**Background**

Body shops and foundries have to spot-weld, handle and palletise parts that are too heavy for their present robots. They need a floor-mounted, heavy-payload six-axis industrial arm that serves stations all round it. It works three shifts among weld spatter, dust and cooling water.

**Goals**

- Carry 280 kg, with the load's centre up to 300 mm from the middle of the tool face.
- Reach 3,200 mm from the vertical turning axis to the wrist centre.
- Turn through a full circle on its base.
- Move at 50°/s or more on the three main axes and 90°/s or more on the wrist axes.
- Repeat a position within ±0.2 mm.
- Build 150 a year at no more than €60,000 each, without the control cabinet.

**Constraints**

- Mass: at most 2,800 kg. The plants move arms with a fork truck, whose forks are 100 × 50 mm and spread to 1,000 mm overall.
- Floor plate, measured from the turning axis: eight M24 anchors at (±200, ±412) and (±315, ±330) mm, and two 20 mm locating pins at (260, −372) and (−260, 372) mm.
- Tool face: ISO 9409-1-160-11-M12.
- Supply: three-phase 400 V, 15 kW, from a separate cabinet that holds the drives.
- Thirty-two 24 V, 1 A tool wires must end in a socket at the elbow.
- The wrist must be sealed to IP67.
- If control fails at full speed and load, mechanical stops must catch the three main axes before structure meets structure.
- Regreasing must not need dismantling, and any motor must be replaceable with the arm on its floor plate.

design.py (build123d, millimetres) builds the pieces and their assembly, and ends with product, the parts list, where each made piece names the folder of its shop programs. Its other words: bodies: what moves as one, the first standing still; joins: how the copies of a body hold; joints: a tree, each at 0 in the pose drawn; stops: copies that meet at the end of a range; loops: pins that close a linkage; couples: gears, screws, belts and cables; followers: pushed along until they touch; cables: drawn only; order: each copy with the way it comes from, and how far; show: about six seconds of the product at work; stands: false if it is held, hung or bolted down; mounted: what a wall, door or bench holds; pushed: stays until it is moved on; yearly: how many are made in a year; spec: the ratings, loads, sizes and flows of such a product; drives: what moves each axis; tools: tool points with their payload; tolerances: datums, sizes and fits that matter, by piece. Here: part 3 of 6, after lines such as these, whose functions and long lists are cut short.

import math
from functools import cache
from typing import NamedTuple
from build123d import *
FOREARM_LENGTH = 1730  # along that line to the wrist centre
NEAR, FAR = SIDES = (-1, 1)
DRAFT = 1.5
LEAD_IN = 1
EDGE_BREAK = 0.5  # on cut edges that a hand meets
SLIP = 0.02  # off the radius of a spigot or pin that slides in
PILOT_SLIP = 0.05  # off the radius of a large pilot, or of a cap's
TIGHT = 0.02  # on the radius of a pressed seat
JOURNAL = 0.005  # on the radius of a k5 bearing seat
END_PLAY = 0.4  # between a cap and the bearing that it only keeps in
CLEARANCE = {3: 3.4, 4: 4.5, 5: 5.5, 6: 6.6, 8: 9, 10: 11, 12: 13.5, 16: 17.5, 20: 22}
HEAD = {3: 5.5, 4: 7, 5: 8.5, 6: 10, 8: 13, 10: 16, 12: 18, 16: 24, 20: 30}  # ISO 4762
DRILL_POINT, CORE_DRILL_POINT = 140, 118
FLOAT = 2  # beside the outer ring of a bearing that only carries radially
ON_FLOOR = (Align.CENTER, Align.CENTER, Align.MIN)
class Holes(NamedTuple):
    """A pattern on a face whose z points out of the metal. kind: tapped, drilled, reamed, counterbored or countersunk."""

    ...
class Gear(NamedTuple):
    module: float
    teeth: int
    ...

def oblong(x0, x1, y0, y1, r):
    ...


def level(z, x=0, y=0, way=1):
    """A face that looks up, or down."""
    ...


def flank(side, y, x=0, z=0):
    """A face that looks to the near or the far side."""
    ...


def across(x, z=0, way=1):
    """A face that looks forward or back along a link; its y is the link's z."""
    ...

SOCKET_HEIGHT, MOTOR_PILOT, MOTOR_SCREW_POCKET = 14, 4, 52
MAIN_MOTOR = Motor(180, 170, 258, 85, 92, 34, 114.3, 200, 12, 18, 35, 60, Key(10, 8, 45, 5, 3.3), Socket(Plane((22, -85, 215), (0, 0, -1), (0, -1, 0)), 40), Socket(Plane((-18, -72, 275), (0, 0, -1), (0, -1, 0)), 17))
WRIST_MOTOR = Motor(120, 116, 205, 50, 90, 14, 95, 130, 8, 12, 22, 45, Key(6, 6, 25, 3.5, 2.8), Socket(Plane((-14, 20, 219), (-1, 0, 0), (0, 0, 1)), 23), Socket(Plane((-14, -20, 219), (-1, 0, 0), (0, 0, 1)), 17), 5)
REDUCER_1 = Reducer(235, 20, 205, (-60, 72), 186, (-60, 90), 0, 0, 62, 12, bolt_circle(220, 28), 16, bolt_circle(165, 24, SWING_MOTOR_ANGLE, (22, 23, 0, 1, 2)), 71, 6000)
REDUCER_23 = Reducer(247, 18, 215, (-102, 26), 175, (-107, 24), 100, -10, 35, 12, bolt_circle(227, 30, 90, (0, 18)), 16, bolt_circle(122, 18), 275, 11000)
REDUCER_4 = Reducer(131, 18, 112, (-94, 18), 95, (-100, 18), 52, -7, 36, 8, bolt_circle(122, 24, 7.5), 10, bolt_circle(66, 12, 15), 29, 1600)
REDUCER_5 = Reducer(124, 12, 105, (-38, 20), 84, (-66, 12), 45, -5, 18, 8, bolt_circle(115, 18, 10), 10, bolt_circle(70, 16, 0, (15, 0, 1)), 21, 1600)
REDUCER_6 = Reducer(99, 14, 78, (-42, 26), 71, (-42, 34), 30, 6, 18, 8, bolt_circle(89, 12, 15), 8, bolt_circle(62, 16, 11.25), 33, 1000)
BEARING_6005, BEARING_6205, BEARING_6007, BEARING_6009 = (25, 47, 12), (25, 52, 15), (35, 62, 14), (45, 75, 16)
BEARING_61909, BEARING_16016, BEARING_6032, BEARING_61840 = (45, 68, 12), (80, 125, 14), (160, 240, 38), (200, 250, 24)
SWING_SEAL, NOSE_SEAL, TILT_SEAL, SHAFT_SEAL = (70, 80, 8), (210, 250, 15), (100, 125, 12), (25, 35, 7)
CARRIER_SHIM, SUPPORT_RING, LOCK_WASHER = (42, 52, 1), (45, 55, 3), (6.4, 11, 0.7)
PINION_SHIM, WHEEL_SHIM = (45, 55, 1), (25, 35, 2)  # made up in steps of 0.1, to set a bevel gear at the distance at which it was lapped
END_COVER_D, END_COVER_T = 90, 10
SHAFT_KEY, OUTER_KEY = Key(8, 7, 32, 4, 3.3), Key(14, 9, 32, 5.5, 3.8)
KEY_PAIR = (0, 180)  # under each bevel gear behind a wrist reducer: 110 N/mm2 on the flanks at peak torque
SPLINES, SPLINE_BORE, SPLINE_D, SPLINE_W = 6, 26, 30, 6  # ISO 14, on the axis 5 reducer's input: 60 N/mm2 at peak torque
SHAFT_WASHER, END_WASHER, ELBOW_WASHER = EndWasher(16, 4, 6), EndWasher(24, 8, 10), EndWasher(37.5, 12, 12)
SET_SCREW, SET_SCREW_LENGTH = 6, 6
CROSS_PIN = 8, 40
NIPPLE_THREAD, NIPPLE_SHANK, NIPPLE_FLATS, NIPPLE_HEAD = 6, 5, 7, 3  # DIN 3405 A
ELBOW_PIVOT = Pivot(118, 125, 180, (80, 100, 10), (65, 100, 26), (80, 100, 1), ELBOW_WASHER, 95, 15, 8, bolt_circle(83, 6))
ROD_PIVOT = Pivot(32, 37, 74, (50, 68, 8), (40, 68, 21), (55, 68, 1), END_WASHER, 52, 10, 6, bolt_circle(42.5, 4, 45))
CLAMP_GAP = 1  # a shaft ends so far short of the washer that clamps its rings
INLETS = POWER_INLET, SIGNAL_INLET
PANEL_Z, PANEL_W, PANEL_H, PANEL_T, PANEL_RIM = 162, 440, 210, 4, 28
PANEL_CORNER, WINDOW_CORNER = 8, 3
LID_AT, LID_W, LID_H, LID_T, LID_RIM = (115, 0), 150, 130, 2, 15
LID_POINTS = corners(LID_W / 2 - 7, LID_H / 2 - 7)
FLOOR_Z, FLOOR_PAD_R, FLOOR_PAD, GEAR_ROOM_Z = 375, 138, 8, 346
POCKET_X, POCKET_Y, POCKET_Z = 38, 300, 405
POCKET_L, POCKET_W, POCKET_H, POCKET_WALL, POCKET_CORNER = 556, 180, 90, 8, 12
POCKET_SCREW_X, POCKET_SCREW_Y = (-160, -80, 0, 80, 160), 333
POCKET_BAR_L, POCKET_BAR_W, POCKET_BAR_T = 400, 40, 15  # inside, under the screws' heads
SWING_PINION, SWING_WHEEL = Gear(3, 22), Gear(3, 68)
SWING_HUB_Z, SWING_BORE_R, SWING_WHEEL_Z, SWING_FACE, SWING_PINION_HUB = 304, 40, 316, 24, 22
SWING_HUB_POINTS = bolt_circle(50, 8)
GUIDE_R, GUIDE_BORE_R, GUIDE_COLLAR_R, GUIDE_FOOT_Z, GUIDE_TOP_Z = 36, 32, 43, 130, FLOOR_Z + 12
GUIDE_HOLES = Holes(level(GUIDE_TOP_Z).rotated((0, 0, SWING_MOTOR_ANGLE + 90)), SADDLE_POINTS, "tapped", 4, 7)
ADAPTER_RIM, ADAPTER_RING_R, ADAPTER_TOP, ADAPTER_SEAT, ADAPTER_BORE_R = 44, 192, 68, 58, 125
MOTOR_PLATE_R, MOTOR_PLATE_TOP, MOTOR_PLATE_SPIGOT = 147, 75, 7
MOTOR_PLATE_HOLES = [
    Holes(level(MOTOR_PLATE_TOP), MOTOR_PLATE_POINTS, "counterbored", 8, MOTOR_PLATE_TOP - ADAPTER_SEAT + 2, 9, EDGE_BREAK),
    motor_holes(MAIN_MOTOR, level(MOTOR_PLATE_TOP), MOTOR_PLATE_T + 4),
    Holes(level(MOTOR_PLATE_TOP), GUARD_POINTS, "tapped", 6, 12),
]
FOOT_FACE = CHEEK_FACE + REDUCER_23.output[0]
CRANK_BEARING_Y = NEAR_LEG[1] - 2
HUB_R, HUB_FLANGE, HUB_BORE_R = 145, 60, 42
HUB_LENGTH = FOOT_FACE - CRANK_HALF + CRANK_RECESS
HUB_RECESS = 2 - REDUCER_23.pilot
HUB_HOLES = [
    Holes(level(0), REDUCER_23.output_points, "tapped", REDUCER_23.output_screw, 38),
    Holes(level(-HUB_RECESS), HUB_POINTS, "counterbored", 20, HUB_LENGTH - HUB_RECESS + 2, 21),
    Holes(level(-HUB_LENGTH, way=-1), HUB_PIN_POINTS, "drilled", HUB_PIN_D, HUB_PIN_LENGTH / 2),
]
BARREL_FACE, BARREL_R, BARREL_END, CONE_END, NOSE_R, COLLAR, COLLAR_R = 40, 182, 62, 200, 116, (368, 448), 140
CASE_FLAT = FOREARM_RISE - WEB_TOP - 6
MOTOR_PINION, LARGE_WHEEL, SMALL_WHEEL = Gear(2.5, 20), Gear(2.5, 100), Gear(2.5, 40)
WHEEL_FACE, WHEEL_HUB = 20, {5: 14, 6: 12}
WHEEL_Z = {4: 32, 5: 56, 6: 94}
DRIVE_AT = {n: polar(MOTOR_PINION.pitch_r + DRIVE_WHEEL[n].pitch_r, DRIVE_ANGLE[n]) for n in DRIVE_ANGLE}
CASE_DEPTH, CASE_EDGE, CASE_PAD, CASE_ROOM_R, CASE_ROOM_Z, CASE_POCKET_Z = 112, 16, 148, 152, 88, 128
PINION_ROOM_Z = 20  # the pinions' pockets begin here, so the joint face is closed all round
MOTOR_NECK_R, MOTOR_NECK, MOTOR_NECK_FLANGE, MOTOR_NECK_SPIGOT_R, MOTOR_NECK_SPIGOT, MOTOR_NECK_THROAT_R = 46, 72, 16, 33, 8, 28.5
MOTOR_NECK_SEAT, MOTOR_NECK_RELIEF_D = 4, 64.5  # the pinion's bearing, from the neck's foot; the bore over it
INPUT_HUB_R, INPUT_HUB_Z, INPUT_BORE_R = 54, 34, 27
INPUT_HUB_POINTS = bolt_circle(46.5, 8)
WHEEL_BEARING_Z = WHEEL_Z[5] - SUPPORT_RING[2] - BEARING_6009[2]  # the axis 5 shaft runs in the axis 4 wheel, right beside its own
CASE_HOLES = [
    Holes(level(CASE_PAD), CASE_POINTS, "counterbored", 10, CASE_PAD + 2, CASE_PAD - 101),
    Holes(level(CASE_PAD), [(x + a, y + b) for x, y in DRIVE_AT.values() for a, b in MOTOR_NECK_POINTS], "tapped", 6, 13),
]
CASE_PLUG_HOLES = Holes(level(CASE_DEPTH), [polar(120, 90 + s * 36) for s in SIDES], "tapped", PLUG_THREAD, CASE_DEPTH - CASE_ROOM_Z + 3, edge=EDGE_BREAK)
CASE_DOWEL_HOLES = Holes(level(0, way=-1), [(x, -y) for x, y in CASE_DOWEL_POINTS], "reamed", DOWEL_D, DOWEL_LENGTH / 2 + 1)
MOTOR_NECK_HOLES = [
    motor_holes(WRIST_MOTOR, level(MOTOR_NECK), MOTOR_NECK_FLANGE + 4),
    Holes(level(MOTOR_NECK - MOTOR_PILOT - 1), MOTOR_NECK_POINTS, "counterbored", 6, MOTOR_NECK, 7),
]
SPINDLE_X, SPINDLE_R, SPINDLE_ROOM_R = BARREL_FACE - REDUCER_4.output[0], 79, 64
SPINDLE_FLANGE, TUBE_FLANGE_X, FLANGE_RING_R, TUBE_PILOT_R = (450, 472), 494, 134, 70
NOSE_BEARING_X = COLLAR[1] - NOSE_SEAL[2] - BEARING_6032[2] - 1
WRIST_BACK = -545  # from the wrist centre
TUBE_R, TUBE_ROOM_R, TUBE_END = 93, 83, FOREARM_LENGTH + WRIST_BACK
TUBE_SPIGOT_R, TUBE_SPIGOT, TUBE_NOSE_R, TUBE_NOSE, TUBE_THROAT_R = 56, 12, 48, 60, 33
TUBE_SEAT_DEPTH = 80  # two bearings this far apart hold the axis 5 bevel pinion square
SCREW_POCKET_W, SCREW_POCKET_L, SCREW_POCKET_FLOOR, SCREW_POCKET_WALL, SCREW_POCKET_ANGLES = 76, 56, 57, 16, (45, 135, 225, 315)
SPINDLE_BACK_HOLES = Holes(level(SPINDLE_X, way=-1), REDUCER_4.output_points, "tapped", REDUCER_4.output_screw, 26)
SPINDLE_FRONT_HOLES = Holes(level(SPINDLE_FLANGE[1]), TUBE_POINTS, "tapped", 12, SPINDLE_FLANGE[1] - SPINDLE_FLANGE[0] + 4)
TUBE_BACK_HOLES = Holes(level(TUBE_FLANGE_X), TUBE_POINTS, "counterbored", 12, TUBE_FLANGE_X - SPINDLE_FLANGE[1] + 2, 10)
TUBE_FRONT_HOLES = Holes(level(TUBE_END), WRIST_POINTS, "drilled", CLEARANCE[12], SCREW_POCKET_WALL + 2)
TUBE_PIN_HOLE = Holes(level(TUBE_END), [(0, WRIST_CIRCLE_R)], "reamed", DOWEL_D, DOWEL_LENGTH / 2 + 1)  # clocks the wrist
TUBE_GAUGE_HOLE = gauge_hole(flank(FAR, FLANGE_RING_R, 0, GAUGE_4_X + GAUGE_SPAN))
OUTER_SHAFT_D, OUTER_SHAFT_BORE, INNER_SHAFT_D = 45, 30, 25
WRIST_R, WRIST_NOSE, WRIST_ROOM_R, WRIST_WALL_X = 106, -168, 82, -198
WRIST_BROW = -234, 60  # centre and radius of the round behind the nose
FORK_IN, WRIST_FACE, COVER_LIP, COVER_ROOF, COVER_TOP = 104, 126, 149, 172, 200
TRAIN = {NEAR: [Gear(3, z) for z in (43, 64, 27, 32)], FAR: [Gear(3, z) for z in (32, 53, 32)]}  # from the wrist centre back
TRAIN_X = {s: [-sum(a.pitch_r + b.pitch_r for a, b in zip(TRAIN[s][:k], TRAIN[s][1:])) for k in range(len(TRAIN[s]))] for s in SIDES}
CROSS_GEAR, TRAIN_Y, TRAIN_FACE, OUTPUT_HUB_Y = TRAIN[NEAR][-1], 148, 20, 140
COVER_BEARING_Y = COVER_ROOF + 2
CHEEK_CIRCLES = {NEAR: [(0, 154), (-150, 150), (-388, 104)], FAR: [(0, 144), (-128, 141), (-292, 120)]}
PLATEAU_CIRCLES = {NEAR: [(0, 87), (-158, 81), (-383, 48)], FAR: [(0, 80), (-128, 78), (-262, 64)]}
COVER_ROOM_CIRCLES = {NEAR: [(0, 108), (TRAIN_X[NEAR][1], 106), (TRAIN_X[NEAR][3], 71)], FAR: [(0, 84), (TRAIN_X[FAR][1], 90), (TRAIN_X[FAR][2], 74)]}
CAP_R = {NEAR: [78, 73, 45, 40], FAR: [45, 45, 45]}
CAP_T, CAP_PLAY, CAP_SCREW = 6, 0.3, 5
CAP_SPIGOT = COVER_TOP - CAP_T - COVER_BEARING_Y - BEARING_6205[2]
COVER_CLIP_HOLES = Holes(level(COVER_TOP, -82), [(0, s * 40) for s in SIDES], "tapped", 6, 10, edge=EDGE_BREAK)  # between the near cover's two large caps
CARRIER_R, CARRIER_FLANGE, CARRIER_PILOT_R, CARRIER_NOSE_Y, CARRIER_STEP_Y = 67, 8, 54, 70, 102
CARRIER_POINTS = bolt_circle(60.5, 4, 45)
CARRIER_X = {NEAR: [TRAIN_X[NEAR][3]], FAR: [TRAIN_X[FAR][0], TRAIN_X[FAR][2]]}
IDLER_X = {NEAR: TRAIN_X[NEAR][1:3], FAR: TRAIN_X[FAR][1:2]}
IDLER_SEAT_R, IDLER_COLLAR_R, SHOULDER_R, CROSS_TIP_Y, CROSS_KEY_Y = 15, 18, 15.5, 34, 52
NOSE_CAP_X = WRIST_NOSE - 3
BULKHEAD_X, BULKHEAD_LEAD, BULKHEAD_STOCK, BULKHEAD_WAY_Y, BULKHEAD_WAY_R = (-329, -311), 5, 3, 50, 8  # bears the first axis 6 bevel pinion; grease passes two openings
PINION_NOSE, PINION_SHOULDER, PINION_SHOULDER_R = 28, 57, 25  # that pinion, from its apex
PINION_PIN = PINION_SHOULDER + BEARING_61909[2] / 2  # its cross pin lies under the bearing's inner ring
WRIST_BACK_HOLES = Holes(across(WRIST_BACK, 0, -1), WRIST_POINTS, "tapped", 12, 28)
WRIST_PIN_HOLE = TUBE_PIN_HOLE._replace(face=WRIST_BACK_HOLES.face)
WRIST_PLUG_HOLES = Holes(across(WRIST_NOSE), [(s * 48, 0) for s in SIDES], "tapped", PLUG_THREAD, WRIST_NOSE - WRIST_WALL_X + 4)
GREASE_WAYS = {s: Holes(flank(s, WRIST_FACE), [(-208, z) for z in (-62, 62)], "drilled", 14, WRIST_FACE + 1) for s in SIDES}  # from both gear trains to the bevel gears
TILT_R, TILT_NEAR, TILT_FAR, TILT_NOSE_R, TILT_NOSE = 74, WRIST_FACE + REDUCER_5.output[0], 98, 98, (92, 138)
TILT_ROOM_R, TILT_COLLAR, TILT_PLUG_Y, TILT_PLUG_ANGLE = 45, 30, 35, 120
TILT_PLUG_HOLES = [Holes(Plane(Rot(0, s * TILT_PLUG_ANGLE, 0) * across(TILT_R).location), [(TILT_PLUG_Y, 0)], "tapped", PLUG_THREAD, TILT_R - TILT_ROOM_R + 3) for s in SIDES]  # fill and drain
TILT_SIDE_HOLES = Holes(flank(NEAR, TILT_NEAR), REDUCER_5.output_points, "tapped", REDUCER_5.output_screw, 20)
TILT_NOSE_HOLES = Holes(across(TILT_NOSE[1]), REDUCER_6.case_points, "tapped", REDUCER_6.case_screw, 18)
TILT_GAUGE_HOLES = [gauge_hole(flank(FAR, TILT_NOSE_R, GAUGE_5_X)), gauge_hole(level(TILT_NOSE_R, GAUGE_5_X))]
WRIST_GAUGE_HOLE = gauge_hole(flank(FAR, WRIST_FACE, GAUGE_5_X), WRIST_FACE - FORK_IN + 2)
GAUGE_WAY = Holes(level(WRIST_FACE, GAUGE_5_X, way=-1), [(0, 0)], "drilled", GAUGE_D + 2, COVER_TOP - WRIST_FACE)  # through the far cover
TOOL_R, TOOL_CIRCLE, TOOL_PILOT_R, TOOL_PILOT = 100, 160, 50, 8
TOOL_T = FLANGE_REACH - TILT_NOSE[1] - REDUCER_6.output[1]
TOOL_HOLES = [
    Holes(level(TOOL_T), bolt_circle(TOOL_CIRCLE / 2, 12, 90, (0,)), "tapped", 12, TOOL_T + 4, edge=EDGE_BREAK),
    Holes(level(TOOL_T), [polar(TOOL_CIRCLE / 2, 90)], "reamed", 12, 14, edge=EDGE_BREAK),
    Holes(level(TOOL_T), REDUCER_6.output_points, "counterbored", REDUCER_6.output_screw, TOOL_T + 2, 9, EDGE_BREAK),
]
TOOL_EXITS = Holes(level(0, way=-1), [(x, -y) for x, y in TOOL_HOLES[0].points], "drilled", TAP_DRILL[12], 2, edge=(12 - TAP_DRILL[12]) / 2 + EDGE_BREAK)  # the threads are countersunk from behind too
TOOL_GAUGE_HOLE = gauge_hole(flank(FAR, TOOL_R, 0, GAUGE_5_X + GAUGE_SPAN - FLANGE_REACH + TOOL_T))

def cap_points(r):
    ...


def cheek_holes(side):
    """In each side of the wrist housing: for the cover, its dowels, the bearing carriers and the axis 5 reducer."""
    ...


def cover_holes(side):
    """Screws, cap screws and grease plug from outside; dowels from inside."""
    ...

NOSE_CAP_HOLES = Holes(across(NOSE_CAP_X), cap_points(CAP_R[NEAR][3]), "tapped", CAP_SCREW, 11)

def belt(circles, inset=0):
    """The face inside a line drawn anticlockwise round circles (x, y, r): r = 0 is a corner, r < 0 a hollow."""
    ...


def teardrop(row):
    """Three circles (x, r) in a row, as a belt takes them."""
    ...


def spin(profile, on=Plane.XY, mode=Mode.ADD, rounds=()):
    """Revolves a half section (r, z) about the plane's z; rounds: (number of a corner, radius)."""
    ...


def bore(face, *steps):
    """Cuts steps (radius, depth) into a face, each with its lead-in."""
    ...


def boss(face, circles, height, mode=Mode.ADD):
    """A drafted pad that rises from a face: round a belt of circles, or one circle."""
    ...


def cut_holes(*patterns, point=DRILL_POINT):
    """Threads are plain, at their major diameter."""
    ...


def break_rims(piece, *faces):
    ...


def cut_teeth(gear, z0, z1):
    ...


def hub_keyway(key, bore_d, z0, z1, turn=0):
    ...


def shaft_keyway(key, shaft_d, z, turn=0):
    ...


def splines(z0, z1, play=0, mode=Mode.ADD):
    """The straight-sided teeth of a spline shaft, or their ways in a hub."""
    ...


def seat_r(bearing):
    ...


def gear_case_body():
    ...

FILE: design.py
@cache
def gear_room():
    with BuildPart() as room:
        boss(Plane.XY, [(0, 0, CASE_ROOM_R)], CASE_ROOM_Z)
        with Locations((0, 11 - CASE_FLAT)):
            Box(3 * BARREL_R, BARREL_R, 3 * CASE_DEPTH, rotation=(-DRAFT, 0, 0), align=(Align.CENTER, Align.MAX, Align.CENTER), mode=Mode.SUBTRACT)
        for n in (4, 5):
            boss(level(PINION_ROOM_Z), [(*DRIVE_AT[n], MOTOR_PINION.tip_r + 7)], CASE_ROOM_Z - PINION_ROOM_Z + 10)
        boss(level(CASE_ROOM_Z - 10), [(0, 0, SMALL_WHEEL.tip_r + 6), (*DRIVE_AT[6], MOTOR_PINION.tip_r + 5)], CASE_POCKET_Z - CASE_ROOM_Z + 10)
    return room.part


NECK_SEAT = (MOTOR_NECK_SPIGOT_R, MOTOR_NECK_SPIGOT + 1), (MOTOR_NECK_THROAT_R + 1, CASE_PAD - CASE_ROOM_Z)
CASE_SEAT = (BEARING_6005[1] / 2, BEARING_6005[2]), (BEARING_6005[1] / 2 - 4, BEARING_6005[2] + 2)


def make_gear_case():
    with BuildPart() as case:
        add(gear_case_body())
        add(gear_room(), mode=Mode.SUBTRACT)
        break_rims(case, *(level(CASE_PAD, x, y) for x, y in DRIVE_AT.values()))
        for x, y in DRIVE_AT.values():
            bore(level(CASE_PAD, x, y), *NECK_SEAT)
        bore(level(CASE_POCKET_Z, way=-1), *CASE_SEAT)
        cut_holes(*CASE_HOLES, CASE_PLUG_HOLES, CASE_DOWEL_HOLES)
        break_rims(case, level(0, way=-1))
    return case.part


# The motor's shaft locates its pinion endwise. The pinion's bearing drops down a relieved bore and floats in a short H7 seat, so the motor goes in and out by hand
MOTOR_NECK_BORE = (
    (WRIST_MOTOR.pilot_d / 2, MOTOR_PILOT + 1), (MOTOR_NECK_RELIEF_D / 2, MOTOR_NECK - MOTOR_NECK_SEAT - BEARING_6007[2] - FLOAT),
    (BEARING_6007[1] / 2, MOTOR_NECK - MOTOR_NECK_SEAT + FLOAT), (MOTOR_NECK_THROAT_R, MOTOR_NECK + MOTOR_NECK_SPIGOT + 1),
)


@cache
def motor_neck_body():
    half, under = WRIST_MOTOR.frame / 2, MOTOR_NECK - MOTOR_NECK_FLANGE
    with BuildPart() as body:
        boss(level(MOTOR_NECK, way=-1), oblong(-half, half, -half, half, 12), MOTOR_NECK_FLANGE)
        spin([(0, 0), (MOTOR_NECK_R, 0), (MOTOR_NECK_R + 2, under - 10), (half - 3, under), (0, under)], rounds=[(2, 10)])
    return body.part


def make_motor_neck():
    with BuildPart() as neck:
        add(motor_neck_body())
        spin([(0, 0), (MOTOR_NECK_SPIGOT_R - SLIP, 0), (MOTOR_NECK_SPIGOT_R - SLIP, -MOTOR_NECK_SPIGOT, LEAD_IN), (0, -MOTOR_NECK_SPIGOT)])
        bore(level(MOTOR_NECK), *MOTOR_NECK_BORE)
        cut_holes(*MOTOR_NECK_HOLES)
    return neck.part


# The spindle and the tube are drawn along z, at their stations on the forearm
SPINDLE_SEAT_X, SEAL_LAND_X, SPINDLE_SHOULDER_R = SPINDLE_X - REDUCER_4.pilot + 1, NOSE_BEARING_X + BEARING_6032[2] + 4, 89
SPINDLE_OUTSIDE = [
    (SPINDLE_R, SPINDLE_X, LEAD_IN), (SPINDLE_R, NOSE_BEARING_X - 3), (BEARING_6032[0] / 2 + JOURNAL, NOSE_BEARING_X - 1), (BEARING_6032[0] / 2 + JOURNAL, NOSE_BEARING_X + BEARING_6032[2]),
    (SPINDLE_SHOULDER_R, NOSE_BEARING_X + BEARING_6032[2]), (NOSE_SEAL[0] / 2, SEAL_LAND_X, 1.5), (NOSE_SEAL[0] / 2, SPINDLE_FLANGE[0]), (FLANGE_RING_R, SPINDLE_FLANGE[0], LEAD_IN), (FLANGE_RING_R, SPINDLE_FLANGE[1], LEAD_IN),
]
SPINDLE_FRONT_BORE = [(TUBE_PILOT_R, SPINDLE_FLANGE[1], LEAD_IN), (TUBE_PILOT_R, SPINDLE_FLANGE[1] - 10), (SPINDLE_ROOM_R, SPINDLE_FLANGE[1] - 10)]
SPINDLE_ROOM = [(SPINDLE_ROOM_R, SPINDLE_X + 62), (TUBE_THROAT_R, SPINDLE_X + 40)]
SPINDLE_BACK_BORE = [(TUBE_THROAT_R, SPINDLE_SEAT_X), (REDUCER_4.pilot_r, SPINDLE_SEAT_X), (REDUCER_4.pilot_r, SPINDLE_X, LEAD_IN)]


def make_forearm_spindle():
    """, but for its flange."""
    with BuildPart() as spindle:
        spin(SPINDLE_OUTSIDE + SPINDLE_FRONT_BORE + SPINDLE_ROOM + SPINDLE_BACK_BORE)
        cut_holes(SPINDLE_BACK_HOLES, SPINDLE_FRONT_HOLES)
    return spindle.part


TUBE_TIP = TUBE_END + TUBE_NOSE
TUBE_BACK = [(TUBE_PILOT_R - 10, SPINDLE_FLANGE[1] - 8), (TUBE_PILOT_R - PILOT_SLIP, SPINDLE_FLANGE[1] - 8, LEAD_IN), (TUBE_PILOT_R - PILOT_SLIP, SPINDLE_FLANGE[1]), (FLANGE_RING_R, SPINDLE_FLANGE[1], LEAD_IN), (FLANGE_RING_R, TUBE_FLANGE_X - 6), (FLANGE_RING_R - 3, TUBE_FLANGE_X - 3)]
TUBE_SKIN = [(TUBE_R + 13, TUBE_FLANGE_X), (TUBE_R + 4, TUBE_FLANGE_X + 5), (TUBE_R, TUBE_FLANGE_X + 20)]
TUBE_FRONT = [(TUBE_R, TUBE_END), (TUBE_SPIGOT_R - PILOT_SLIP, TUBE_END), (TUBE_SPIGOT_R - PILOT_SLIP, TUBE_END + TUBE_SPIGOT, LEAD_IN), (TUBE_NOSE_R, TUBE_END + TUBE_SPIGOT), (TUBE_NOSE_R, TUBE_TIP, LEAD_IN)]
TUBE_FLOOR = TUBE_TIP - TUBE_SEAT_DEPTH
TUBE_FRONT_BORE = [(BEARING_6009[1] / 2, TUBE_TIP, LEAD_IN), (BEARING_6009[1] / 2, TUBE_FLOOR), (TUBE_THROAT_R, TUBE_FLOOR)]
TUBE_ROOM = [(TUBE_THROAT_R, TUBE_FLOOR - 8), (SCREW_POCKET_FLOOR - 12, TUBE_FLOOR - 24), (SCREW_POCKET_FLOOR - 12, TUBE_END - 82), (TUBE_ROOM_R, TUBE_END - 115), (TUBE_ROOM_R, TUBE_FLANGE_X + 30), (TUBE_PILOT_R - 10, TUBE_FLANGE_X - 5)]


def screw_pockets():
    outline = belt(oblong(-SCREW_POCKET_L / 2, SCREW_POCKET_L / 2, -SCREW_POCKET_W / 2, SCREW_POCKET_W / 2, 7))
    floor = Plane((SCREW_POCKET_FLOOR, 0, TUBE_END - SCREW_POCKET_WALL - SCREW_POCKET_L / 2), (0, 0, 1), (1, 0, 0))
    return [Rot(0, 0, angle) * Solid.extrude(floor * outline, (TUBE_R - SCREW_POCKET_FLOOR + 1, 0, 0)) for angle in SCREW_POCKET_ANGLES]


def make_forearm_tube():
    with BuildPart() as tube:
        spin(TUBE_BACK + TUBE_SKIN + TUBE_FRONT + TUBE_FRONT_BORE + TUBE_ROOM)
        add(screw_pockets(), mode=Mode.SUBTRACT)
        cut_holes(TUBE_BACK_HOLES, TUBE_FRONT_HOLES, TUBE_PIN_HOLE, TUBE_GAUGE_HOLE)
    return tube.part


def wrist_section(x, half_y, half_z, r):
    """Across the wrist's body: leaning in from the parting, and rounded by r."""
    lean = half_z * math.tan(math.radians(DRAFT))
    top = [(s * (half_y - lean - r), half_z - r, r) for s in (1, -1)]
    return across(x) * belt([(half_y, 0, 0), *top, (-half_y, 0, 0), *[(-y, -z, r) for y, z, r in top]])


def cheek(side, face=WRIST_FACE):
    """One side plate of the wrist's fork; its inner face leans away from the parting."""
    with BuildPart() as plate:
        extrude(flank(side, FORK_IN - 10) * belt(teardrop(CHEEK_CIRCLES[side])), face - FORK_IN + 10, dir=(0, side, 0))
        lean = 200 * math.tan(math.radians(DRAFT))
        gap = Face(Wire.make_polygon([(0, side * y, z) for y, z in ((0, -200), (FORK_IN + lean, -200), (FORK_IN, 0), (FORK_IN + lean, 200), (0, 200))]))
        extrude(gap, 600, both=True, mode=Mode.SUBTRACT)
    return plate.part


@cache
def wrist_body():
    with BuildPart() as body:
        with BuildPart():  # the trunk between the cheeks
            rows = [(WRIST_BACK + 50, WRIST_R - 2, WRIST_R - 4, 96), (-440, 112, WRIST_R - 4, 72), (-370, 114, WRIST_R - 2, 50), (-290, 114, WRIST_R, 45), (WRIST_NOSE, 114, WRIST_R, 45)]
            loft([wrist_section(*row) for row in rows])
            with BuildSketch(Plane.XZ):  # the nose is rounded off, which leaves room for the tilting body at both ends of its range
                x, r = WRIST_BROW
                add(belt([(WRIST_NOSE + 1, 52, 0), (WRIST_NOSE + 1, 130, 0), (x - r, 130, 0), (x - r, WRIST_R + 1, 0), (x, WRIST_R + 1 - r, -r)]))
                mirror(about=Plane.XZ)
            extrude(amount=WRIST_FACE, both=True, mode=Mode.SUBTRACT)
        spin([(0, WRIST_BACK), (WRIST_R, WRIST_BACK), (WRIST_R, WRIST_BACK + 130), (WRIST_R - 12, WRIST_BACK + 160), (0, WRIST_BACK + 160)], across(0), rounds=[(1, 5)])
        add([cheek(side) for side in SIDES])
    return body.part


@cache
def wrist_room():
    """Round the bevel gears."""
    with BuildPart() as room:
        spin([(0, WRIST_BACK + 10), (TUBE_SPIGOT_R - 3, WRIST_BACK + 10), (TUBE_SPIGOT_R - 3, WRIST_BACK + 40), (WRIST_ROOM_R, WRIST_BACK + 70), (WRIST_ROOM_R, WRIST_WALL_X), (0, WRIST_WALL_X)], across(0), rounds=[(4, 20)])
        with BuildPart(mode=Mode.SUBTRACT):  # the bulkhead, its bore cored with a lead-in
            (back, front), r = BULKHEAD_X, BEARING_61909[1] / 2
            spin([(r + BULKHEAD_LEAD / 2, back), (WRIST_ROOM_R + 1, back), (WRIST_ROOM_R + 1, front), (r - BULKHEAD_STOCK, front), (r - BULKHEAD_STOCK, back + BULKHEAD_LEAD)], across(0))
            with Locations(across(back)), GridLocations(2 * BULKHEAD_WAY_Y, 0, 2, 1):
                Cylinder(BULKHEAD_WAY_R, front - back, align=ON_FLOOR, mode=Mode.SUBTRACT)
    return room.part


NOSE_CAP_SEAT = (CAP_R[NEAR][3] + CAP_PLAY, WRIST_NOSE - NOSE_CAP_X), (seat_r(BEARING_6205), WRIST_NOSE - NOSE_CAP_X + CAP_SPIGOT + BEARING_6205[2] + CARRIER_SHIM[2]), (BEARING_6205[1] / 2 - 4, WRIST_NOSE - WRIST_WALL_X + 2)
IDLER_SEAT = (seat_r(BEARING_6205), BEARING_6205[2]), (BEARING_6205[1] / 2 - 4, BEARING_6205[2] + 2)
CARRIER_SEAT, REDUCER_5_SEAT, TUBE_SEAT = (CARRIER_PILOT_R, WRIST_FACE - 60), (REDUCER_5.body_r, WRIST_FACE - FORK_IN + 2), (TUBE_SPIGOT_R, TUBE_SPIGOT + 4)

def make_wrist_housing():
    with BuildPart() as housing:
        add(wrist_body())
        add(wrist_room(), mode=Mode.SUBTRACT)
        break_rims(housing, *(flank(side, WRIST_FACE) for side in SIDES))
        bore(WRIST_BACK_HOLES.face, TUBE_SEAT)
        with Locations(across(BULKHEAD_X[0])):
            Cylinder(BEARING_61909[1] / 2, BULKHEAD_X[1] - BULKHEAD_X[0], align=ON_FLOOR, mode=Mode.SUBTRACT)
        bore(across(WRIST_NOSE), *NOSE_CAP_SEAT)
        bore(flank(NEAR, WRIST_FACE), REDUCER_5_SEAT)
        for side in SIDES:
            for x in CARRIER_X[side]:
                bore(flank(side, WRIST_FACE, x), CARRIER_SEAT)
            for x in IDLER_X[side]:
                bore(flank(side, WRIST_FACE, x), *IDLER_SEAT)
            cut_holes(*cheek_holes(side), GREASE_WAYS[side])
        cut_holes(WRIST_BACK_HOLES, WRIST_PIN_HOLE, WRIST_PLUG_HOLES, NOSE_CAP_HOLES, WRIST_GAUGE_HOLE)
    return housing.part


def between(row_a, row_b, t):
    return teardrop([(xa + (xb - xa) * t, ra + (rb - ra) * t) for (xa, ra), (xb, rb) in zip(row_a, row_b)])


@cache
def cover_body(side, edge=0):
    """Drawn with z outward from the wrist's middle; edge: how far its rim is broken."""
    rim, plateau = CHEEK_CIRCLES[side], PLATEAU_CIRCLES[side]
    rise = [(WRIST_FACE + edge, 0), (COVER_LIP, 0.015), (COVER_LIP + 7, 0.07), (COVER_ROOF + 2, 0.38), (COVER_TOP - 4, 0.87), (COVER_TOP, 1)]
    with BuildPart() as body:
        joint = [level(WRIST_FACE) * belt(teardrop(rim), edge)] if edge else []
        loft(joint + [level(z) * belt(between(rim, plateau, t)) for z, t in rise], ruled=True)
    return body.part


def cover_room(side):
    """Round the gear train, and on the near side round the reducer's flange."""
    with BuildPart() as room:
        loft([level(z) * belt(teardrop(COVER_ROOM_CIRCLES[side]), inset) for z, inset in ((WRIST_FACE, 0), (COVER_ROOF, 3))], ruled=True)
        if side == NEAR:
            r = REDUCER_5.flange_r + 3
            spin([(0, WRIST_FACE), (r, WRIST_FACE), (r - 1, COVER_LIP), (r - 27, COVER_ROOF - 4), (0, COVER_ROOF - 4)])
    return room.part


def cap_seat(r):
    return (r + CAP_PLAY, CAP_T), (seat_r(BEARING_6205), COVER_TOP - COVER_ROOF + 1)


def make_wrist_cover(side):
    with BuildPart() as cover:
        add(cover_body(side, EDGE_BREAK))
        add(cover_room(side), mode=Mode.SUBTRACT)
        for x, r in zip(TRAIN_X[side], CAP_R[side]):
            bore(level(COVER_TOP, x), *cap_seat(r))
        cut_holes(*cover_holes(side), GAUGE_WAY if side == FAR else COVER_CLIP_HOLES)
    return cover.part


def make_axis_5_cover():
    return make_wrist_cover(NEAR)


def make_axis_6_cover():
    return make_wrist_cover(FAR)


@cache
def tilt_body():
    with BuildPart() as body:
        collar = [(REDUCER_5.output_r, -TILT_NEAR), (REDUCER_5.output_r, TILT_COLLAR - TILT_NEAR), (TILT_R, TILT_COLLAR - TILT_NEAR + 12)]
        spin([(0, -TILT_NEAR), *collar, (TILT_R, TILT_FAR), (0, TILT_FAR)], flank(FAR, 0))
        spin([(0, 0), (TILT_R - 8, 0), (TILT_NOSE_R, TILT_NOSE[0]), (TILT_NOSE_R, TILT_NOSE[1]), (0, TILT_NOSE[1])], across(0), rounds=[(2, 25)])
    return body.part


@cache
def tilt_room():
    """Round the last bevel pair."""
    with BuildPart() as room:
        spin([(0, -30), (TILT_ROOM_R, -30), (TILT_ROOM_R, TILT_FAR - 15), (0, TILT_FAR - 15)], flank(FAR, 0), rounds=[(1, 15)])
        spin([(0, 10), (TILT_ROOM_R - 1, 10), (TILT_ROOM_R - 1, TILT_NOSE[1] - 20), (0, TILT_NOSE[1] - 20)], across(0))
    return room.part


TILT_RELIEFS = (REDUCER_5.output_r + 2, TILT_NEAR), (REDUCER_5.body_r + 2, WRIST_FACE + REDUCER_5.body[0] - 2)  # round the axis 5 reducer; each leaves 8 of wall to the axis 6 reducer's seat
TILT_SEATS = {
    "reducer 5": (flank(NEAR, TILT_NEAR), [(REDUCER_5.pilot_r, 1 - REDUCER_5.pilot)]),
    "bearing": (flank(FAR, TILT_FAR), [(seat_r(BEARING_16016), TILT_FAR - CARRIER_NOSE_Y), (BEARING_16016[1] / 2 - 7, TILT_FAR - CARRIER_NOSE_Y + 3)]),
    "reducer 6": (across(TILT_NOSE[1]), [(REDUCER_6.body_r, 2 - REDUCER_6.body[0])]),
}


def make_tilt_body():
    with BuildPart() as tilt:
        add(tilt_body())
        add(tilt_room(), mode=Mode.SUBTRACT)
        for r, y in TILT_RELIEFS:
            with Locations(flank(NEAR, y)):
                Cylinder(r, TILT_NOSE_R, align=ON_FLOOR, mode=Mode.SUBTRACT)
        for face, steps in TILT_SEATS.values():
            bore(face, *steps)
        cut_holes(TILT_SIDE_HOLES, TILT_NOSE_HOLES, *TILT_GAUGE_HOLES, *TILT_PLUG_HOLES)
    return tilt.part


# ================================================================ Turned pieces: half sections (r, z) or (r, z, chamfer), anticlockwise
def turned(profile, *patterns):
    with BuildPart() as piece:
        spin(profile)
        cut_holes(*patterns)
    return piece.part


def ring(inner_r, outer_r, z0, z1, edge=0.5):
    return [(inner_r, z0, edge), (outer_r, z0, edge), (outer_r, z1, edge), (inner_r, z1, edge)]


GUIDE_TUBE = [
    (GUIDE_BORE_R, GUIDE_FOOT_Z, 1.5), (SWING_SEAL[0] / 2, GUIDE_FOOT_Z, LEAD_IN), (SWING_SEAL[0] / 2, GEAR_ROOM_Z - 3), (GUIDE_R - 0.3, GEAR_ROOM_Z - 3), (GUIDE_R + 2 * TIGHT, GEAR_ROOM_Z), (GUIDE_R + 2 * TIGHT, FLOOR_Z),
    (GUIDE_COLLAR_R, FLOOR_Z), (GUIDE_COLLAR_R, GUIDE_TOP_Z, LEAD_IN), (GUIDE_BORE_R, GUIDE_TOP_Z, LEAD_IN),
]


def make_guide_tube():
    """Keeps the cables off the hollow axis 1 reducer, and the grease in it; the seal's land is hardened and ground."""
    return turned(GUIDE_TUBE, GUIDE_HOLES)


MOTOR_PLATE = [
    (REDUCER_23.input_r + 7, ADAPTER_SEAT - MOTOR_PLATE_SPIGOT, LEAD_IN), (ADAPTER_BORE_R - PILOT_SLIP, ADAPTER_SEAT - MOTOR_PLATE_SPIGOT, LEAD_IN), (ADAPTER_BORE_R - PILOT_SLIP, ADAPTER_SEAT), (MOTOR_PLATE_R, ADAPTER_SEAT, 0.5),
    (MOTOR_PLATE_R, MOTOR_PLATE_TOP, LEAD_IN), (MAIN_MOTOR.pilot_d / 2, MOTOR_PLATE_TOP, LEAD_IN), (MAIN_MOTOR.pilot_d / 2, MOTOR_PLATE_TOP - MOTOR_PILOT - 1), (REDUCER_23.input_r + 7, MOTOR_PLATE_TOP - MOTOR_PILOT - 1, LEAD_IN),
]


def make_motor_plate():
    return turned(MOTOR_PLATE, *MOTOR_PLATE_HOLES)


HUB_SHOULDER = CRANK_BEARING_Y - FOOT_FACE
CRANK_HUB = [
    (HUB_BORE_R, -HUB_LENGTH), (BEARING_61840[0] / 2 - PILOT_SLIP, -HUB_LENGTH, LEAD_IN), (BEARING_61840[0] / 2 - PILOT_SLIP, HUB_SHOULDER - BEARING_61840[2] - 2), (BEARING_61840[0] / 2 + JOURNAL, HUB_SHOULDER - BEARING_61840[2]),
    (BEARING_61840[0] / 2 + JOURNAL, HUB_SHOULDER), (BEARING_61840[0] / 2 + 7, HUB_SHOULDER), (BEARING_61840[0] / 2 + 7, -HUB_FLANGE), (HUB_R, -HUB_FLANGE, 2), (HUB_R, 0, 2),
    (REDUCER_23.pilot_r, 0, LEAD_IN), (REDUCER_23.pilot_r, -HUB_RECESS), (END_COVER_D / 2, -HUB_RECESS, LEAD_IN), (END_COVER_D / 2, -HUB_RECESS - END_COVER_T), (HUB_BORE_R, -HUB_RECESS - END_COVER_T),
]


def make_crank_hub():
    """Reaches through the lower arm's near leg, from the axis 3 reducer to the crank."""
    return turned(CRANK_HUB, *HUB_HOLES)


def pin_profile(pivot):
    """One k5 size throughout. A puller in its far thread, standing on the far inner ring, draws it in until the near sleeve meets the link."""
    r, near, far = pivot.bearing[0] / 2 + JOURNAL, pivot.bearing_end, CLAMP_GAP - pivot.bearing_end
    return [(0, far), (r, far, LEAD_IN), (r, near, LEAD_IN), (0, near)]


def pin_holes(pivot):
    ends = level(pivot.bearing_end), level(CLAMP_GAP - pivot.bearing_end, way=-1)
    return [Holes(end, [(0, 0)], "tapped", pivot.washer.screw, 2 * pivot.washer.screw + 2) for end in ends]


def sleeve_profile(pivot):
    return ring(pivot.bearing[0] / 2 + SLIP, pivot.seal[0] / 2, pivot.hub, pivot.bearing_at, 0.6)


def end_washer_profile(washer):
    return [(0, 0), (washer.r, 0, 0.5), (washer.r, washer.t, 0.5), (0, washer.t)]


def end_washer_hole(washer):
    return Holes(level(washer.t), [(0, 0)], "countersunk", washer.screw, washer.t + 2)


def make_end_washer(washer=END_WASHER):
    return turned(end_washer_profile(washer), end_washer_hole(washer))


def make_elbow_washer():
    return make_end_washer(ELBOW_WASHER)


def pivot_cap_profile(pivot):
    """Its spigot bears on the shim that is chosen to take up the link's side play."""
    r, foot, top = pivot.bearing[1] / 2 - PILOT_SLIP, pivot.bearing_end + pivot.shim[2], pivot.face + pivot.cap
    return [(0, pivot.cap_floor), (r - 7, pivot.cap_floor), (r - 7, foot), (r, foot, 0.5), (r, pivot.face), (pivot.cap_r, pivot.face, 0.5), (pivot.cap_r, top, 2), (0, top)]


def pivot_cap_holes(pivot):
    return Holes(level(pivot.face + pivot.cap), pivot.points, "countersunk", pivot.screw, pivot.cap + 2)


def nipple_hole(pivot):
    return Holes(level(pivot.face + pivot.cap), [(0, 0)], "tapped", NIPPLE_THREAD, pivot.face + pivot.cap - pivot.cap_floor + 2)


def make_elbow_pin():
    return turned(pin_profile(ELBOW_PIVOT), *pin_holes(ELBOW_PIVOT))


def make_rod_pin():
    return turned(pin_profile(ROD_PIVOT), *pin_holes(ROD_PIVOT))


def make_elbow_sleeve():
    return turned(sleeve_profile(ELBOW_PIVOT))


def make_rod_sleeve():
    return turned(sleeve_profile(ROD_PIVOT))


def make_elbow_cap():
    return turned(pivot_cap_profile(ELBOW_PIVOT), pivot_cap_holes(ELBOW_PIVOT), nipple_hole(ELBOW_PIVOT))


def make_rod_cap():
    return turned(pivot_cap_profile(ROD_PIVOT), pivot_cap_holes(ROD_PIVOT), nipple_hole(ROD_PIVOT))


def wrist_cap_profile(r, gap=END_PLAY, floor=-2):
    """Its spigot keeps a 6205 bearing's outer ring in, without clamping the shaft endwise."""
    spigot, foot = seat_r(BEARING_6205) - PILOT_SLIP, gap - CAP_SPIGOT
    return [(0, floor), (spigot - 5, floor), (spigot - 5, foot), (spigot, foot, 0.5), (spigot, 0), (r, 0, 0.5), (r, CAP_T, 0.6), (0, CAP_T)]


def wrist_cap_holes(r):
    return Holes(level(CAP_T), cap_points(r), "countersunk", CAP_SCREW, CAP_T + 2)


def make_wrist_cap(r):
    return turned(wrist_cap_profile(r), wrist_cap_holes(r))


def make_reducer_cap():
    return make_wrist_cap(CAP_R[NEAR][0])


def make_idler_cap():
    return make_wrist_cap(CAP_R[NEAR][1])


def make_bearing_cap():
    return make_wrist_cap(CAP_R[NEAR][2])


def make_end_cap():
    return make_wrist_cap(CAP_R[NEAR][3])


NOSE_CAP_PROFILE = wrist_cap_profile(CAP_R[NEAR][3], CARRIER_SHIM[2], SHAFT_WASHER.t - CAP_SPIGOT + 2)


def make_nose_cap():
    """Clamps the axis 6 shaft's locating bearing between two shims, which set its bevel pinion's distance."""
    return turned(NOSE_CAP_PROFILE, wrist_cap_holes(CAP_R[NEAR][3]))


CARRIER_BEARING_END, CARRIER_BORE_R = CARRIER_NOSE_Y + BEARING_6205[2], BEARING_6205[1] / 2 - 4
# The axis 5 reducer locates the tilting body endwise; the bearing on its far side floats on a g6 journal
CARRIER_NOSE_R, CARRIER_NOSE_END = BEARING_16016[0] / 2 - SLIP / 2, CARRIER_NOSE_Y + BEARING_16016[2] + FLOAT
CARRIER = [
    (seat_r(BEARING_6205), CARRIER_NOSE_Y, 0.5), (CARRIER_NOSE_R, CARRIER_NOSE_Y, 0.5), (CARRIER_NOSE_R, CARRIER_NOSE_END), (TILT_SEAL[0] / 2, CARRIER_NOSE_END, 2), (TILT_SEAL[0] / 2, CARRIER_STEP_Y),
    (CARRIER_PILOT_R - PILOT_SLIP, CARRIER_STEP_Y, LEAD_IN), (CARRIER_PILOT_R - PILOT_SLIP, WRIST_FACE), (CARRIER_R, WRIST_FACE, 0.5), (CARRIER_R, WRIST_FACE + CARRIER_FLANGE, 0.5),
    (CARRIER_BORE_R, WRIST_FACE + CARRIER_FLANGE, LEAD_IN), (CARRIER_BORE_R, CARRIER_BEARING_END + CARRIER_SHIM[2]), (seat_r(BEARING_6205), CARRIER_BEARING_END + CARRIER_SHIM[2]),
]
CARRIER_HOLES = Holes(level(WRIST_FACE + CARRIER_FLANGE), CARRIER_POINTS, "drilled", CLEARANCE[6], CARRIER_FLANGE + 2)


def make_bearing_carrier():
    """Holds a cross shaft, on the shim that sets its bevel gear's backlash; on axis 5 its nose also bears the tilting body."""
    return turned(CARRIER, CARRIER_HOLES)


JOURNAL_R, COVER_BEARING_END = BEARING_6205[0] / 2 + JOURNAL, COVER_BEARING_Y + BEARING_6205[2]
IDLER_SHAFT = [
    (0, WRIST_FACE - BEARING_6205[2]), (JOURNAL_R, WRIST_FACE - BEARING_6205[2], LEAD_IN), (JOURNAL_R, WRIST_FACE), (SHOULDER_R, WRIST_FACE), (SHOULDER_R, TRAIN_Y - 6), (IDLER_COLLAR_R, TRAIN_Y - 6, 0.5), (IDLER_COLLAR_R, TRAIN_Y),
    (IDLER_SEAT_R + TIGHT, TRAIN_Y), (IDLER_SEAT_R + TIGHT, COVER_BEARING_Y, 0.5), (JOURNAL_R, COVER_BEARING_Y), (JOURNAL_R, COVER_BEARING_END, LEAD_IN), (0, COVER_BEARING_END),
]


def make_idler_shaft():
    return turned(IDLER_SHAFT)


TOOL_FLANGE = [(0, REDUCER_6.pilot + 1), (REDUCER_6.pilot_r, REDUCER_6.pilot + 1), (REDUCER_6.pilot_r, 0, LEAD_IN), (TOOL_R, 0, 2), (TOOL_R, TOOL_T, 3), (TOOL_PILOT_R, TOOL_T, LEAD_IN), (TOOL_PILOT_R, TOOL_T - TOOL_PILOT), (0, TOOL_T - TOOL_PILOT)]


def make_tool_flange():
    return turned(TOOL_FLANGE, *TOOL_HOLES, TOOL_EXITS, TOOL_GAUGE_HOLE)


# ================================================================ Gears
class Toothed(NamedTuple):
    """A turned blank and what is cut in it."""

    gear: Gear
    span: tuple
    profile: list
    holes: list = []
    keyway: tuple = ()  # key, bore, from, to
    spline: tuple = ()  # from, to


def toothed(plan):
    with BuildPart() as piece:
        spin(plan.profile)
        cut_teeth(plan.gear, *plan.span)
        if plan.keyway:
            hub_keyway(*plan.keyway)
        if plan.spline:
            splines(*plan.spline, SLIP, Mode.SUBTRACT)
        cut_holes(*plan.holes)
    return piece.part


def rim(gear, z0, z1):
    return [(gear.tip_r, z0, 0.5), (gear.tip_r, z1, 0.5)]


def set_screw_hole(hub_r, bore_d, z):
    """A quarter turn from the key."""
    return Holes(flank(FAR, hub_r, 0, z), [(0, 0)], "tapped", SET_SCREW, hub_r - bore_d / 2 + 2)


def flanged_wheel(gear, span, seat, pilot_r, bore_r, points, screw, floor=()):
    """Screwed to a reducer's hollow input, on a pilot; floor: radius and height of the shoulder, if its bore seats a bearing."""
    foot, top = seat - 4, span[1]
    skirt = [(pilot_r + 7, foot, 0.5), (pilot_r + 7, span[0])] if foot < span[0] else []
    inside = [(bore_r, floor[1]), floor, (floor[0], seat, 0.5)] if floor else [(bore_r, seat, 0.5)]
    profile = [(pilot_r, foot, 0.5), *skirt, *rim(gear, *span), (bore_r, top, LEAD_IN), *inside, (pilot_r, seat)]
    return Toothed(gear, span, profile, [Holes(level(top), points, "counterbored", screw, top - seat + 2, screw + 1)])


def keyed_wheel(gear, span, key, bore_d, hub_r, hub_end, nose=0):
    """With a set screw in its hub; the nose keeps a bearing in by its inner ring."""
    r, end = bore_d / 2 + SLIP / 2, hub_end + nose
    tip = [(SHOULDER_R, hub_end), (SHOULDER_R, end)] if nose else []
    profile = [(r, span[0], 0.5), *rim(gear, *span), (hub_r, span[1]), (hub_r, hub_end, 0.5), *tip, (r, end, 0.5)]
    return Toothed(gear, span, profile, [set_screw_hole(hub_r, bore_d, (span[1] + hub_end) / 2)], (key, bore_d, span[0], end))


def wheel_span(n, extra=0):
    return WHEEL_Z[n] - extra, WHEEL_Z[n] + WHEEL_FACE + extra


PINION_BEARING_Z, WRIST_MOTOR_Z = CASE_PAD + MOTOR_NECK_SEAT, CASE_PAD + MOTOR_NECK
PINION_SHANK_R, PINION_TOP, PINION_FLOOR = 21, WRIST_MOTOR_Z - 8, WRIST_MOTOR_Z - WRIST_MOTOR.shaft


def pinion_shaft(n):
    """Keyed on a wrist motor's shaft, against whose end it stands, and borne in the motor's neck."""
    span, hub_r, r = wheel_span(n, 1), BEARING_6007[0] / 2, WRIST_MOTOR.shaft_d / 2 + SLIP / 2
    profile = [
        (0, span[0]), *rim(MOTOR_PINION, *span), (PINION_SHANK_R, span[1]), (PINION_SHANK_R, PINION_BEARING_Z), (hub_r + JOURNAL, PINION_BEARING_Z), (hub_r + JOURNAL, PINION_TOP, LEAD_IN),
        (r, PINION_TOP, 0.5), (r, PINION_FLOOR), (0, PINION_FLOOR),
    ]
    return Toothed(MOTOR_PINION, span, profile, [set_screw_hole(hub_r, WRIST_MOTOR.shaft_d, PINION_TOP - 15)], (WRIST_MOTOR.key, WRIST_MOTOR.shaft_d, PINION_FLOOR + 4, PINION_TOP))


TRAIN_SPAN = TRAIN_Y, TRAIN_Y + TRAIN_FACE


def idler(gear):
    return Toothed(gear, TRAIN_SPAN, ring(IDLER_SEAT_R, gear.tip_r, *TRAIN_SPAN))


SWING_SPAN = SWING_WHEEL_Z, SWING_WHEEL_Z + SWING_FACE
AXIS_1_WHEEL = flanged_wheel(SWING_WHEEL, SWING_SPAN, SWING_HUB_Z, REDUCER_1.input_r, SWING_BORE_R, SWING_HUB_POINTS, 8)
AXIS_1_PINION = keyed_wheel(SWING_PINION, (SWING_SPAN[0] - 1, SWING_SPAN[1] + 2), MAIN_MOTOR.key, MAIN_MOTOR.shaft_d, 28, SWING_SPAN[1] + 2 + SWING_PINION_HUB)
WRIST_PINIONS = {n: pinion_shaft(n) for n in WHEEL_Z}
WRIST_WHEELS = {
    4: flanged_wheel(LARGE_WHEEL, wheel_span(4), INPUT_HUB_Z, INPUT_HUB_R, seat_r(BEARING_6009), INPUT_HUB_POINTS, 6, (TUBE_THROAT_R, WHEEL_BEARING_Z)),
    5: keyed_wheel(LARGE_WHEEL, wheel_span(5), OUTER_KEY, OUTER_SHAFT_D, 35, wheel_span(5)[1] + WHEEL_HUB[5]),
    6: keyed_wheel(SMALL_WHEEL, wheel_span(6), SHAFT_KEY, INNER_SHAFT_D, 24, wheel_span(6)[1] + WHEEL_HUB[6], CASE_POCKET_Z - END_PLAY - wheel_span(6)[1] - WHEEL_HUB[6]),
}
OUTPUT_GEAR = Toothed(
    TRAIN[NEAR][0], TRAIN_SPAN,
    [
        (SPLINE_BORE / 2 + SLIP / 2, OUTPUT_HUB_Y, 0.5), (SHOULDER_R + 8, OUTPUT_HUB_Y, 0.5), (SHOULDER_R + 8, TRAIN_Y), *rim(TRAIN[NEAR][0], *TRAIN_SPAN), (SHOULDER_R + 6, TRAIN_SPAN[1]),
        (SHOULDER_R + 6, COVER_BEARING_Y - 1), (SHOULDER_R + 1, COVER_BEARING_Y - 1), (SHOULDER_R + 1, COVER_BEARING_Y), (SPLINE_BORE / 2 + SLIP / 2, COVER_BEARING_Y, 0.5),
    ],
    spline=(OUTPUT_HUB_Y, COVER_BEARING_Y),
)
CROSS_SHAFT = Toothed(CROSS_GEAR, TRAIN_SPAN, [
    (0, CROSS_TIP_Y), (JOURNAL_R, CROSS_TIP_Y, LEAD_IN), (JOURNAL_R, CARRIER_BEARING_END), (SHOULDER_R, CARRIER_BEARING_END), (SHOULDER_R, TRAIN_Y), *rim(CROSS_GEAR, *TRAIN_SPAN),
    (SHOULDER_R, TRAIN_SPAN[1]), (SHOULDER_R, COVER_BEARING_Y), (JOURNAL_R, COVER_BEARING_Y), (JOURNAL_R, COVER_BEARING_END, LEAD_IN), (0, COVER_BEARING_END),
])
LARGE_IDLER, SMALL_IDLER, AXIS_6_IDLER = idler(TRAIN[NEAR][1]), idler(TRAIN[NEAR][2]), idler(TRAIN[FAR][1])


def make_axis_1_wheel():
    return toothed(AXIS_1_WHEEL)


def make_axis_1_pinion():
    return toothed(AXIS_1_PINION)


def make_axis_4_pinion():
    return toothed(WRIST_PINIONS[4])


def make_axis_5_pinion():
    return toothed(WRIST_PINIONS[5])


def make_axis_6_pinion():
    return toothed(WRIST_PINIONS[6])


def make_axis_4_wheel():
    return toothed(WRIST_WHEELS[4])


def make_axis_5_wheel():
    return toothed(WRIST_WHEELS[5])


def make_axis_6_wheel():
    return toothed(WRIST_WHEELS[6])


def make_output_gear():
    return toothed(OUTPUT_GEAR)


def make_large_idler():
    return toothed(LARGE_IDLER)


def make_small_idler():
    return toothed(SMALL_IDLER)


def make_axis_6_idler():
    return toothed(AXIS_6_IDLER)


def make_cross_shaft():
    with BuildPart() as shaft:
        add(toothed(CROSS_SHAFT))
        for turn in KEY_PAIR:
            shaft_keyway(SHAFT_KEY, BEARING_6205[0], CROSS_KEY_Y, turn)
    return shaft.part


# ================================================================ The shafts in the forearm: heights back from the barrel's face
def behind_barrel(x):
    """That height for a station on the wrist."""
    return BARREL_FACE - FOREARM_LENGTH - x


OUTER_KEYS_AT = WHEEL_Z[5] + OUTER_KEY.length / 2 + 1, BARREL_FACE - TUBE_TIP - PINION_SHIM[2] - OUTER_KEY.length / 2 - 2
SHAFT_SEAL_Z = OUTER_KEYS_AT[1] - OUTER_KEY.length / 2 - 5 - SHAFT_SEAL[2]  # in the outer shaft's nose, beyond its keyway: it parts the gear case's grease from the wrist's
OUTER_SHAFT_SPAN = SHAFT_SEAL_Z - LEAD_IN, WHEEL_Z[6] - 3
SHAFT_SEAL_SEAT = Holes(level(OUTER_SHAFT_SPAN[0], way=-1), [(0, 0)], "reamed", SHAFT_SEAL[1], SHAFT_SEAL[2] + LEAD_IN)
SHAFT_SPACER = ring(OUTER_SHAFT_D / 2 + PILOT_SLIP, OUTER_SHAFT_D / 2 + 4, TUBE_FLOOR + BEARING_6009[2], TUBE_TIP - BEARING_6009[2], 0.3)

# The inner shaft is located in the wrist's nose and floats in the gear case. With a third bearing on its pinion's hub it whirls at 1,970 rpm; it turns at 1,375 at most
INNER_KEY_AT, INNER_APEX, NOSE_RING_Z = WHEEL_Z[6] + SHAFT_KEY.length / 2, behind_barrel(TRAIN_X[FAR][2]), behind_barrel(NOSE_CAP_X - CAP_SPIGOT)
INNER_SHAFT_SPAN = NOSE_RING_Z + CLAMP_GAP, CASE_POCKET_Z + BEARING_6005[2] - CLAMP_GAP
INNER_SHAFT_HOLES = [
    Holes(flank(FAR, INNER_SHAFT_D / 2, 0, INNER_APEX + PINION_PIN), [(0, 0)], "reamed", CROSS_PIN[0], INNER_SHAFT_D + 2),
    Holes(level(INNER_SHAFT_SPAN[0], way=-1), [(0, 0)], "tapped", SHAFT_WASHER.screw, 14),
]
PINION_SPACER = ring(INNER_SHAFT_D / 2 + PILOT_SLIP, SHOULDER_R, NOSE_RING_Z + BEARING_6205[2] - INNER_APEX, PINION_NOSE, 0.3)


def make_outer_shaft():
    with BuildPart() as shaft:
        spin(ring(OUTER_SHAFT_BORE / 2, OUTER_SHAFT_D / 2, *OUTER_SHAFT_SPAN, 0.3))
        cut_holes(SHAFT_SEAL_SEAT, point=CORE_DRILL_POINT)
        bore(SHAFT_SEAL_SEAT.face, (SHAFT_SEAL_SEAT.size / 2, SHAFT_SEAL_SEAT.depth))
        for z in OUTER_KEYS_AT:
            shaft_keyway(OUTER_KEY, OUTER_SHAFT_D, z)
    return shaft.part


def make_inner_shaft():
    with BuildPart() as shaft:
        spin([(0, INNER_SHAFT_SPAN[0]), (INNER_SHAFT_D / 2, INNER_SHAFT_SPAN[0], 0.3), (INNER_SHAFT_D / 2, INNER_SHAFT_SPAN[1], 0.3), (0, INNER_SHAFT_SPAN[1])])
        shaft_keyway(SHAFT_KEY, INNER_SHAFT_D, INNER_KEY_AT)
        cut_holes(*INNER_SHAFT_HOLES)
    return shaft.part


def make_shaft_spacer():
    """Between the two bearings in the tube's nose."""
    return turned(SHAFT_SPACER)


def make_pinion_spacer():
    """From the first axis 6 bevel pinion to the bearing that locates it."""
    return turned(PINION_SPACER)


# ================================================================ Sawn and laser-cut pieces
POCKET_SCREW_POINTS = [(x, POCKET_Y + POCKET_W / 2 - POCKET_SCREW_Y) for x in POCKET_SCREW_X]
POCKET_HOLES = [
    Holes(level(POCKET_WALL), POCKET_SCREW_POINTS, "drilled", CLEARANCE[16], POCKET_WALL + 2),
    Holes(level(POCKET_H), POCKET_SCREW_POINTS, "drilled", HEAD[16] + 1, POCKET_WALL + 2, edge=EDGE_BREAK),
]


def make_fork_pocket():
    with BuildPart() as pocket:
        with BuildSketch(across(0, POCKET_H / 2)):
            RectangleRounded(POCKET_W, POCKET_H, POCKET_CORNER)
            RectangleRounded(POCKET_W - 2 * POCKET_WALL, POCKET_H - 2 * POCKET_WALL, POCKET_CORNER - POCKET_WALL, mode=Mode.SUBTRACT)
        extrude(amount=POCKET_L / 2, both=True)
        chamfer(pocket.faces().filter_by(Plane.YZ).edges(), EDGE_BREAK)
        cut_holes(*POCKET_HOLES)
    return pocket.part


POCKET_BAR_HOLES = Holes(level(POCKET_BAR_T), [(x, 0) for x in POCKET_SCREW_X], "drilled", CLEARANCE[16], POCKET_BAR_T + 2)

def make_pocket_bar():
    """Clamps the pocket's bottom wall to the ledge's edge; lifted with a jolt of 2 g, that wall then bears 280 N/mm2."""
    with BuildPart() as bar:
        Box(POCKET_BAR_L, POCKET_BAR_W, POCKET_BAR_T, align=ON_FLOOR)
        cut_holes(POCKET_BAR_HOLES)
    return bar.part


def flat(w, h, t, corner, points, screw, windows=()):
    """A laser-cut plate with its screw holes and windows (x, y, w, h)."""
    with BuildPart() as plate:
        with BuildSketch():
            RectangleRounded(w, h, corner)
            with Locations(*points):
                Circle(CLEARANCE[screw] / 2, mode=Mode.SUBTRACT)
            for x, y, window_w, window_h in windows:
                with Locations((x, y)):
                    RectangleRounded(window_w, window_h, WINDOW_CORNER, mode=Mode.SUBTRACT)
        extrude(amount=t)
    return plate.part


PANEL_WINDOWS = [(inlet.x, 0, *inlet.cutout) for inlet in INLETS] + [(*LID_AT, LID_W - 2 * LID_RIM, LID_H - 2 * LID_RIM)]
INLET_HOLES = [Holes(level(PANEL_T, inlet.x), inlet.points, "tapped", inlet.screw, PANEL_T + 2) for inlet in INLETS]
LID_HOLES = Holes(level(PANEL_T), [(LID_AT[0] + x, LID_AT[1] + y) for x, y in LID_POINTS], "tapped", 4, PANEL_T + 2)
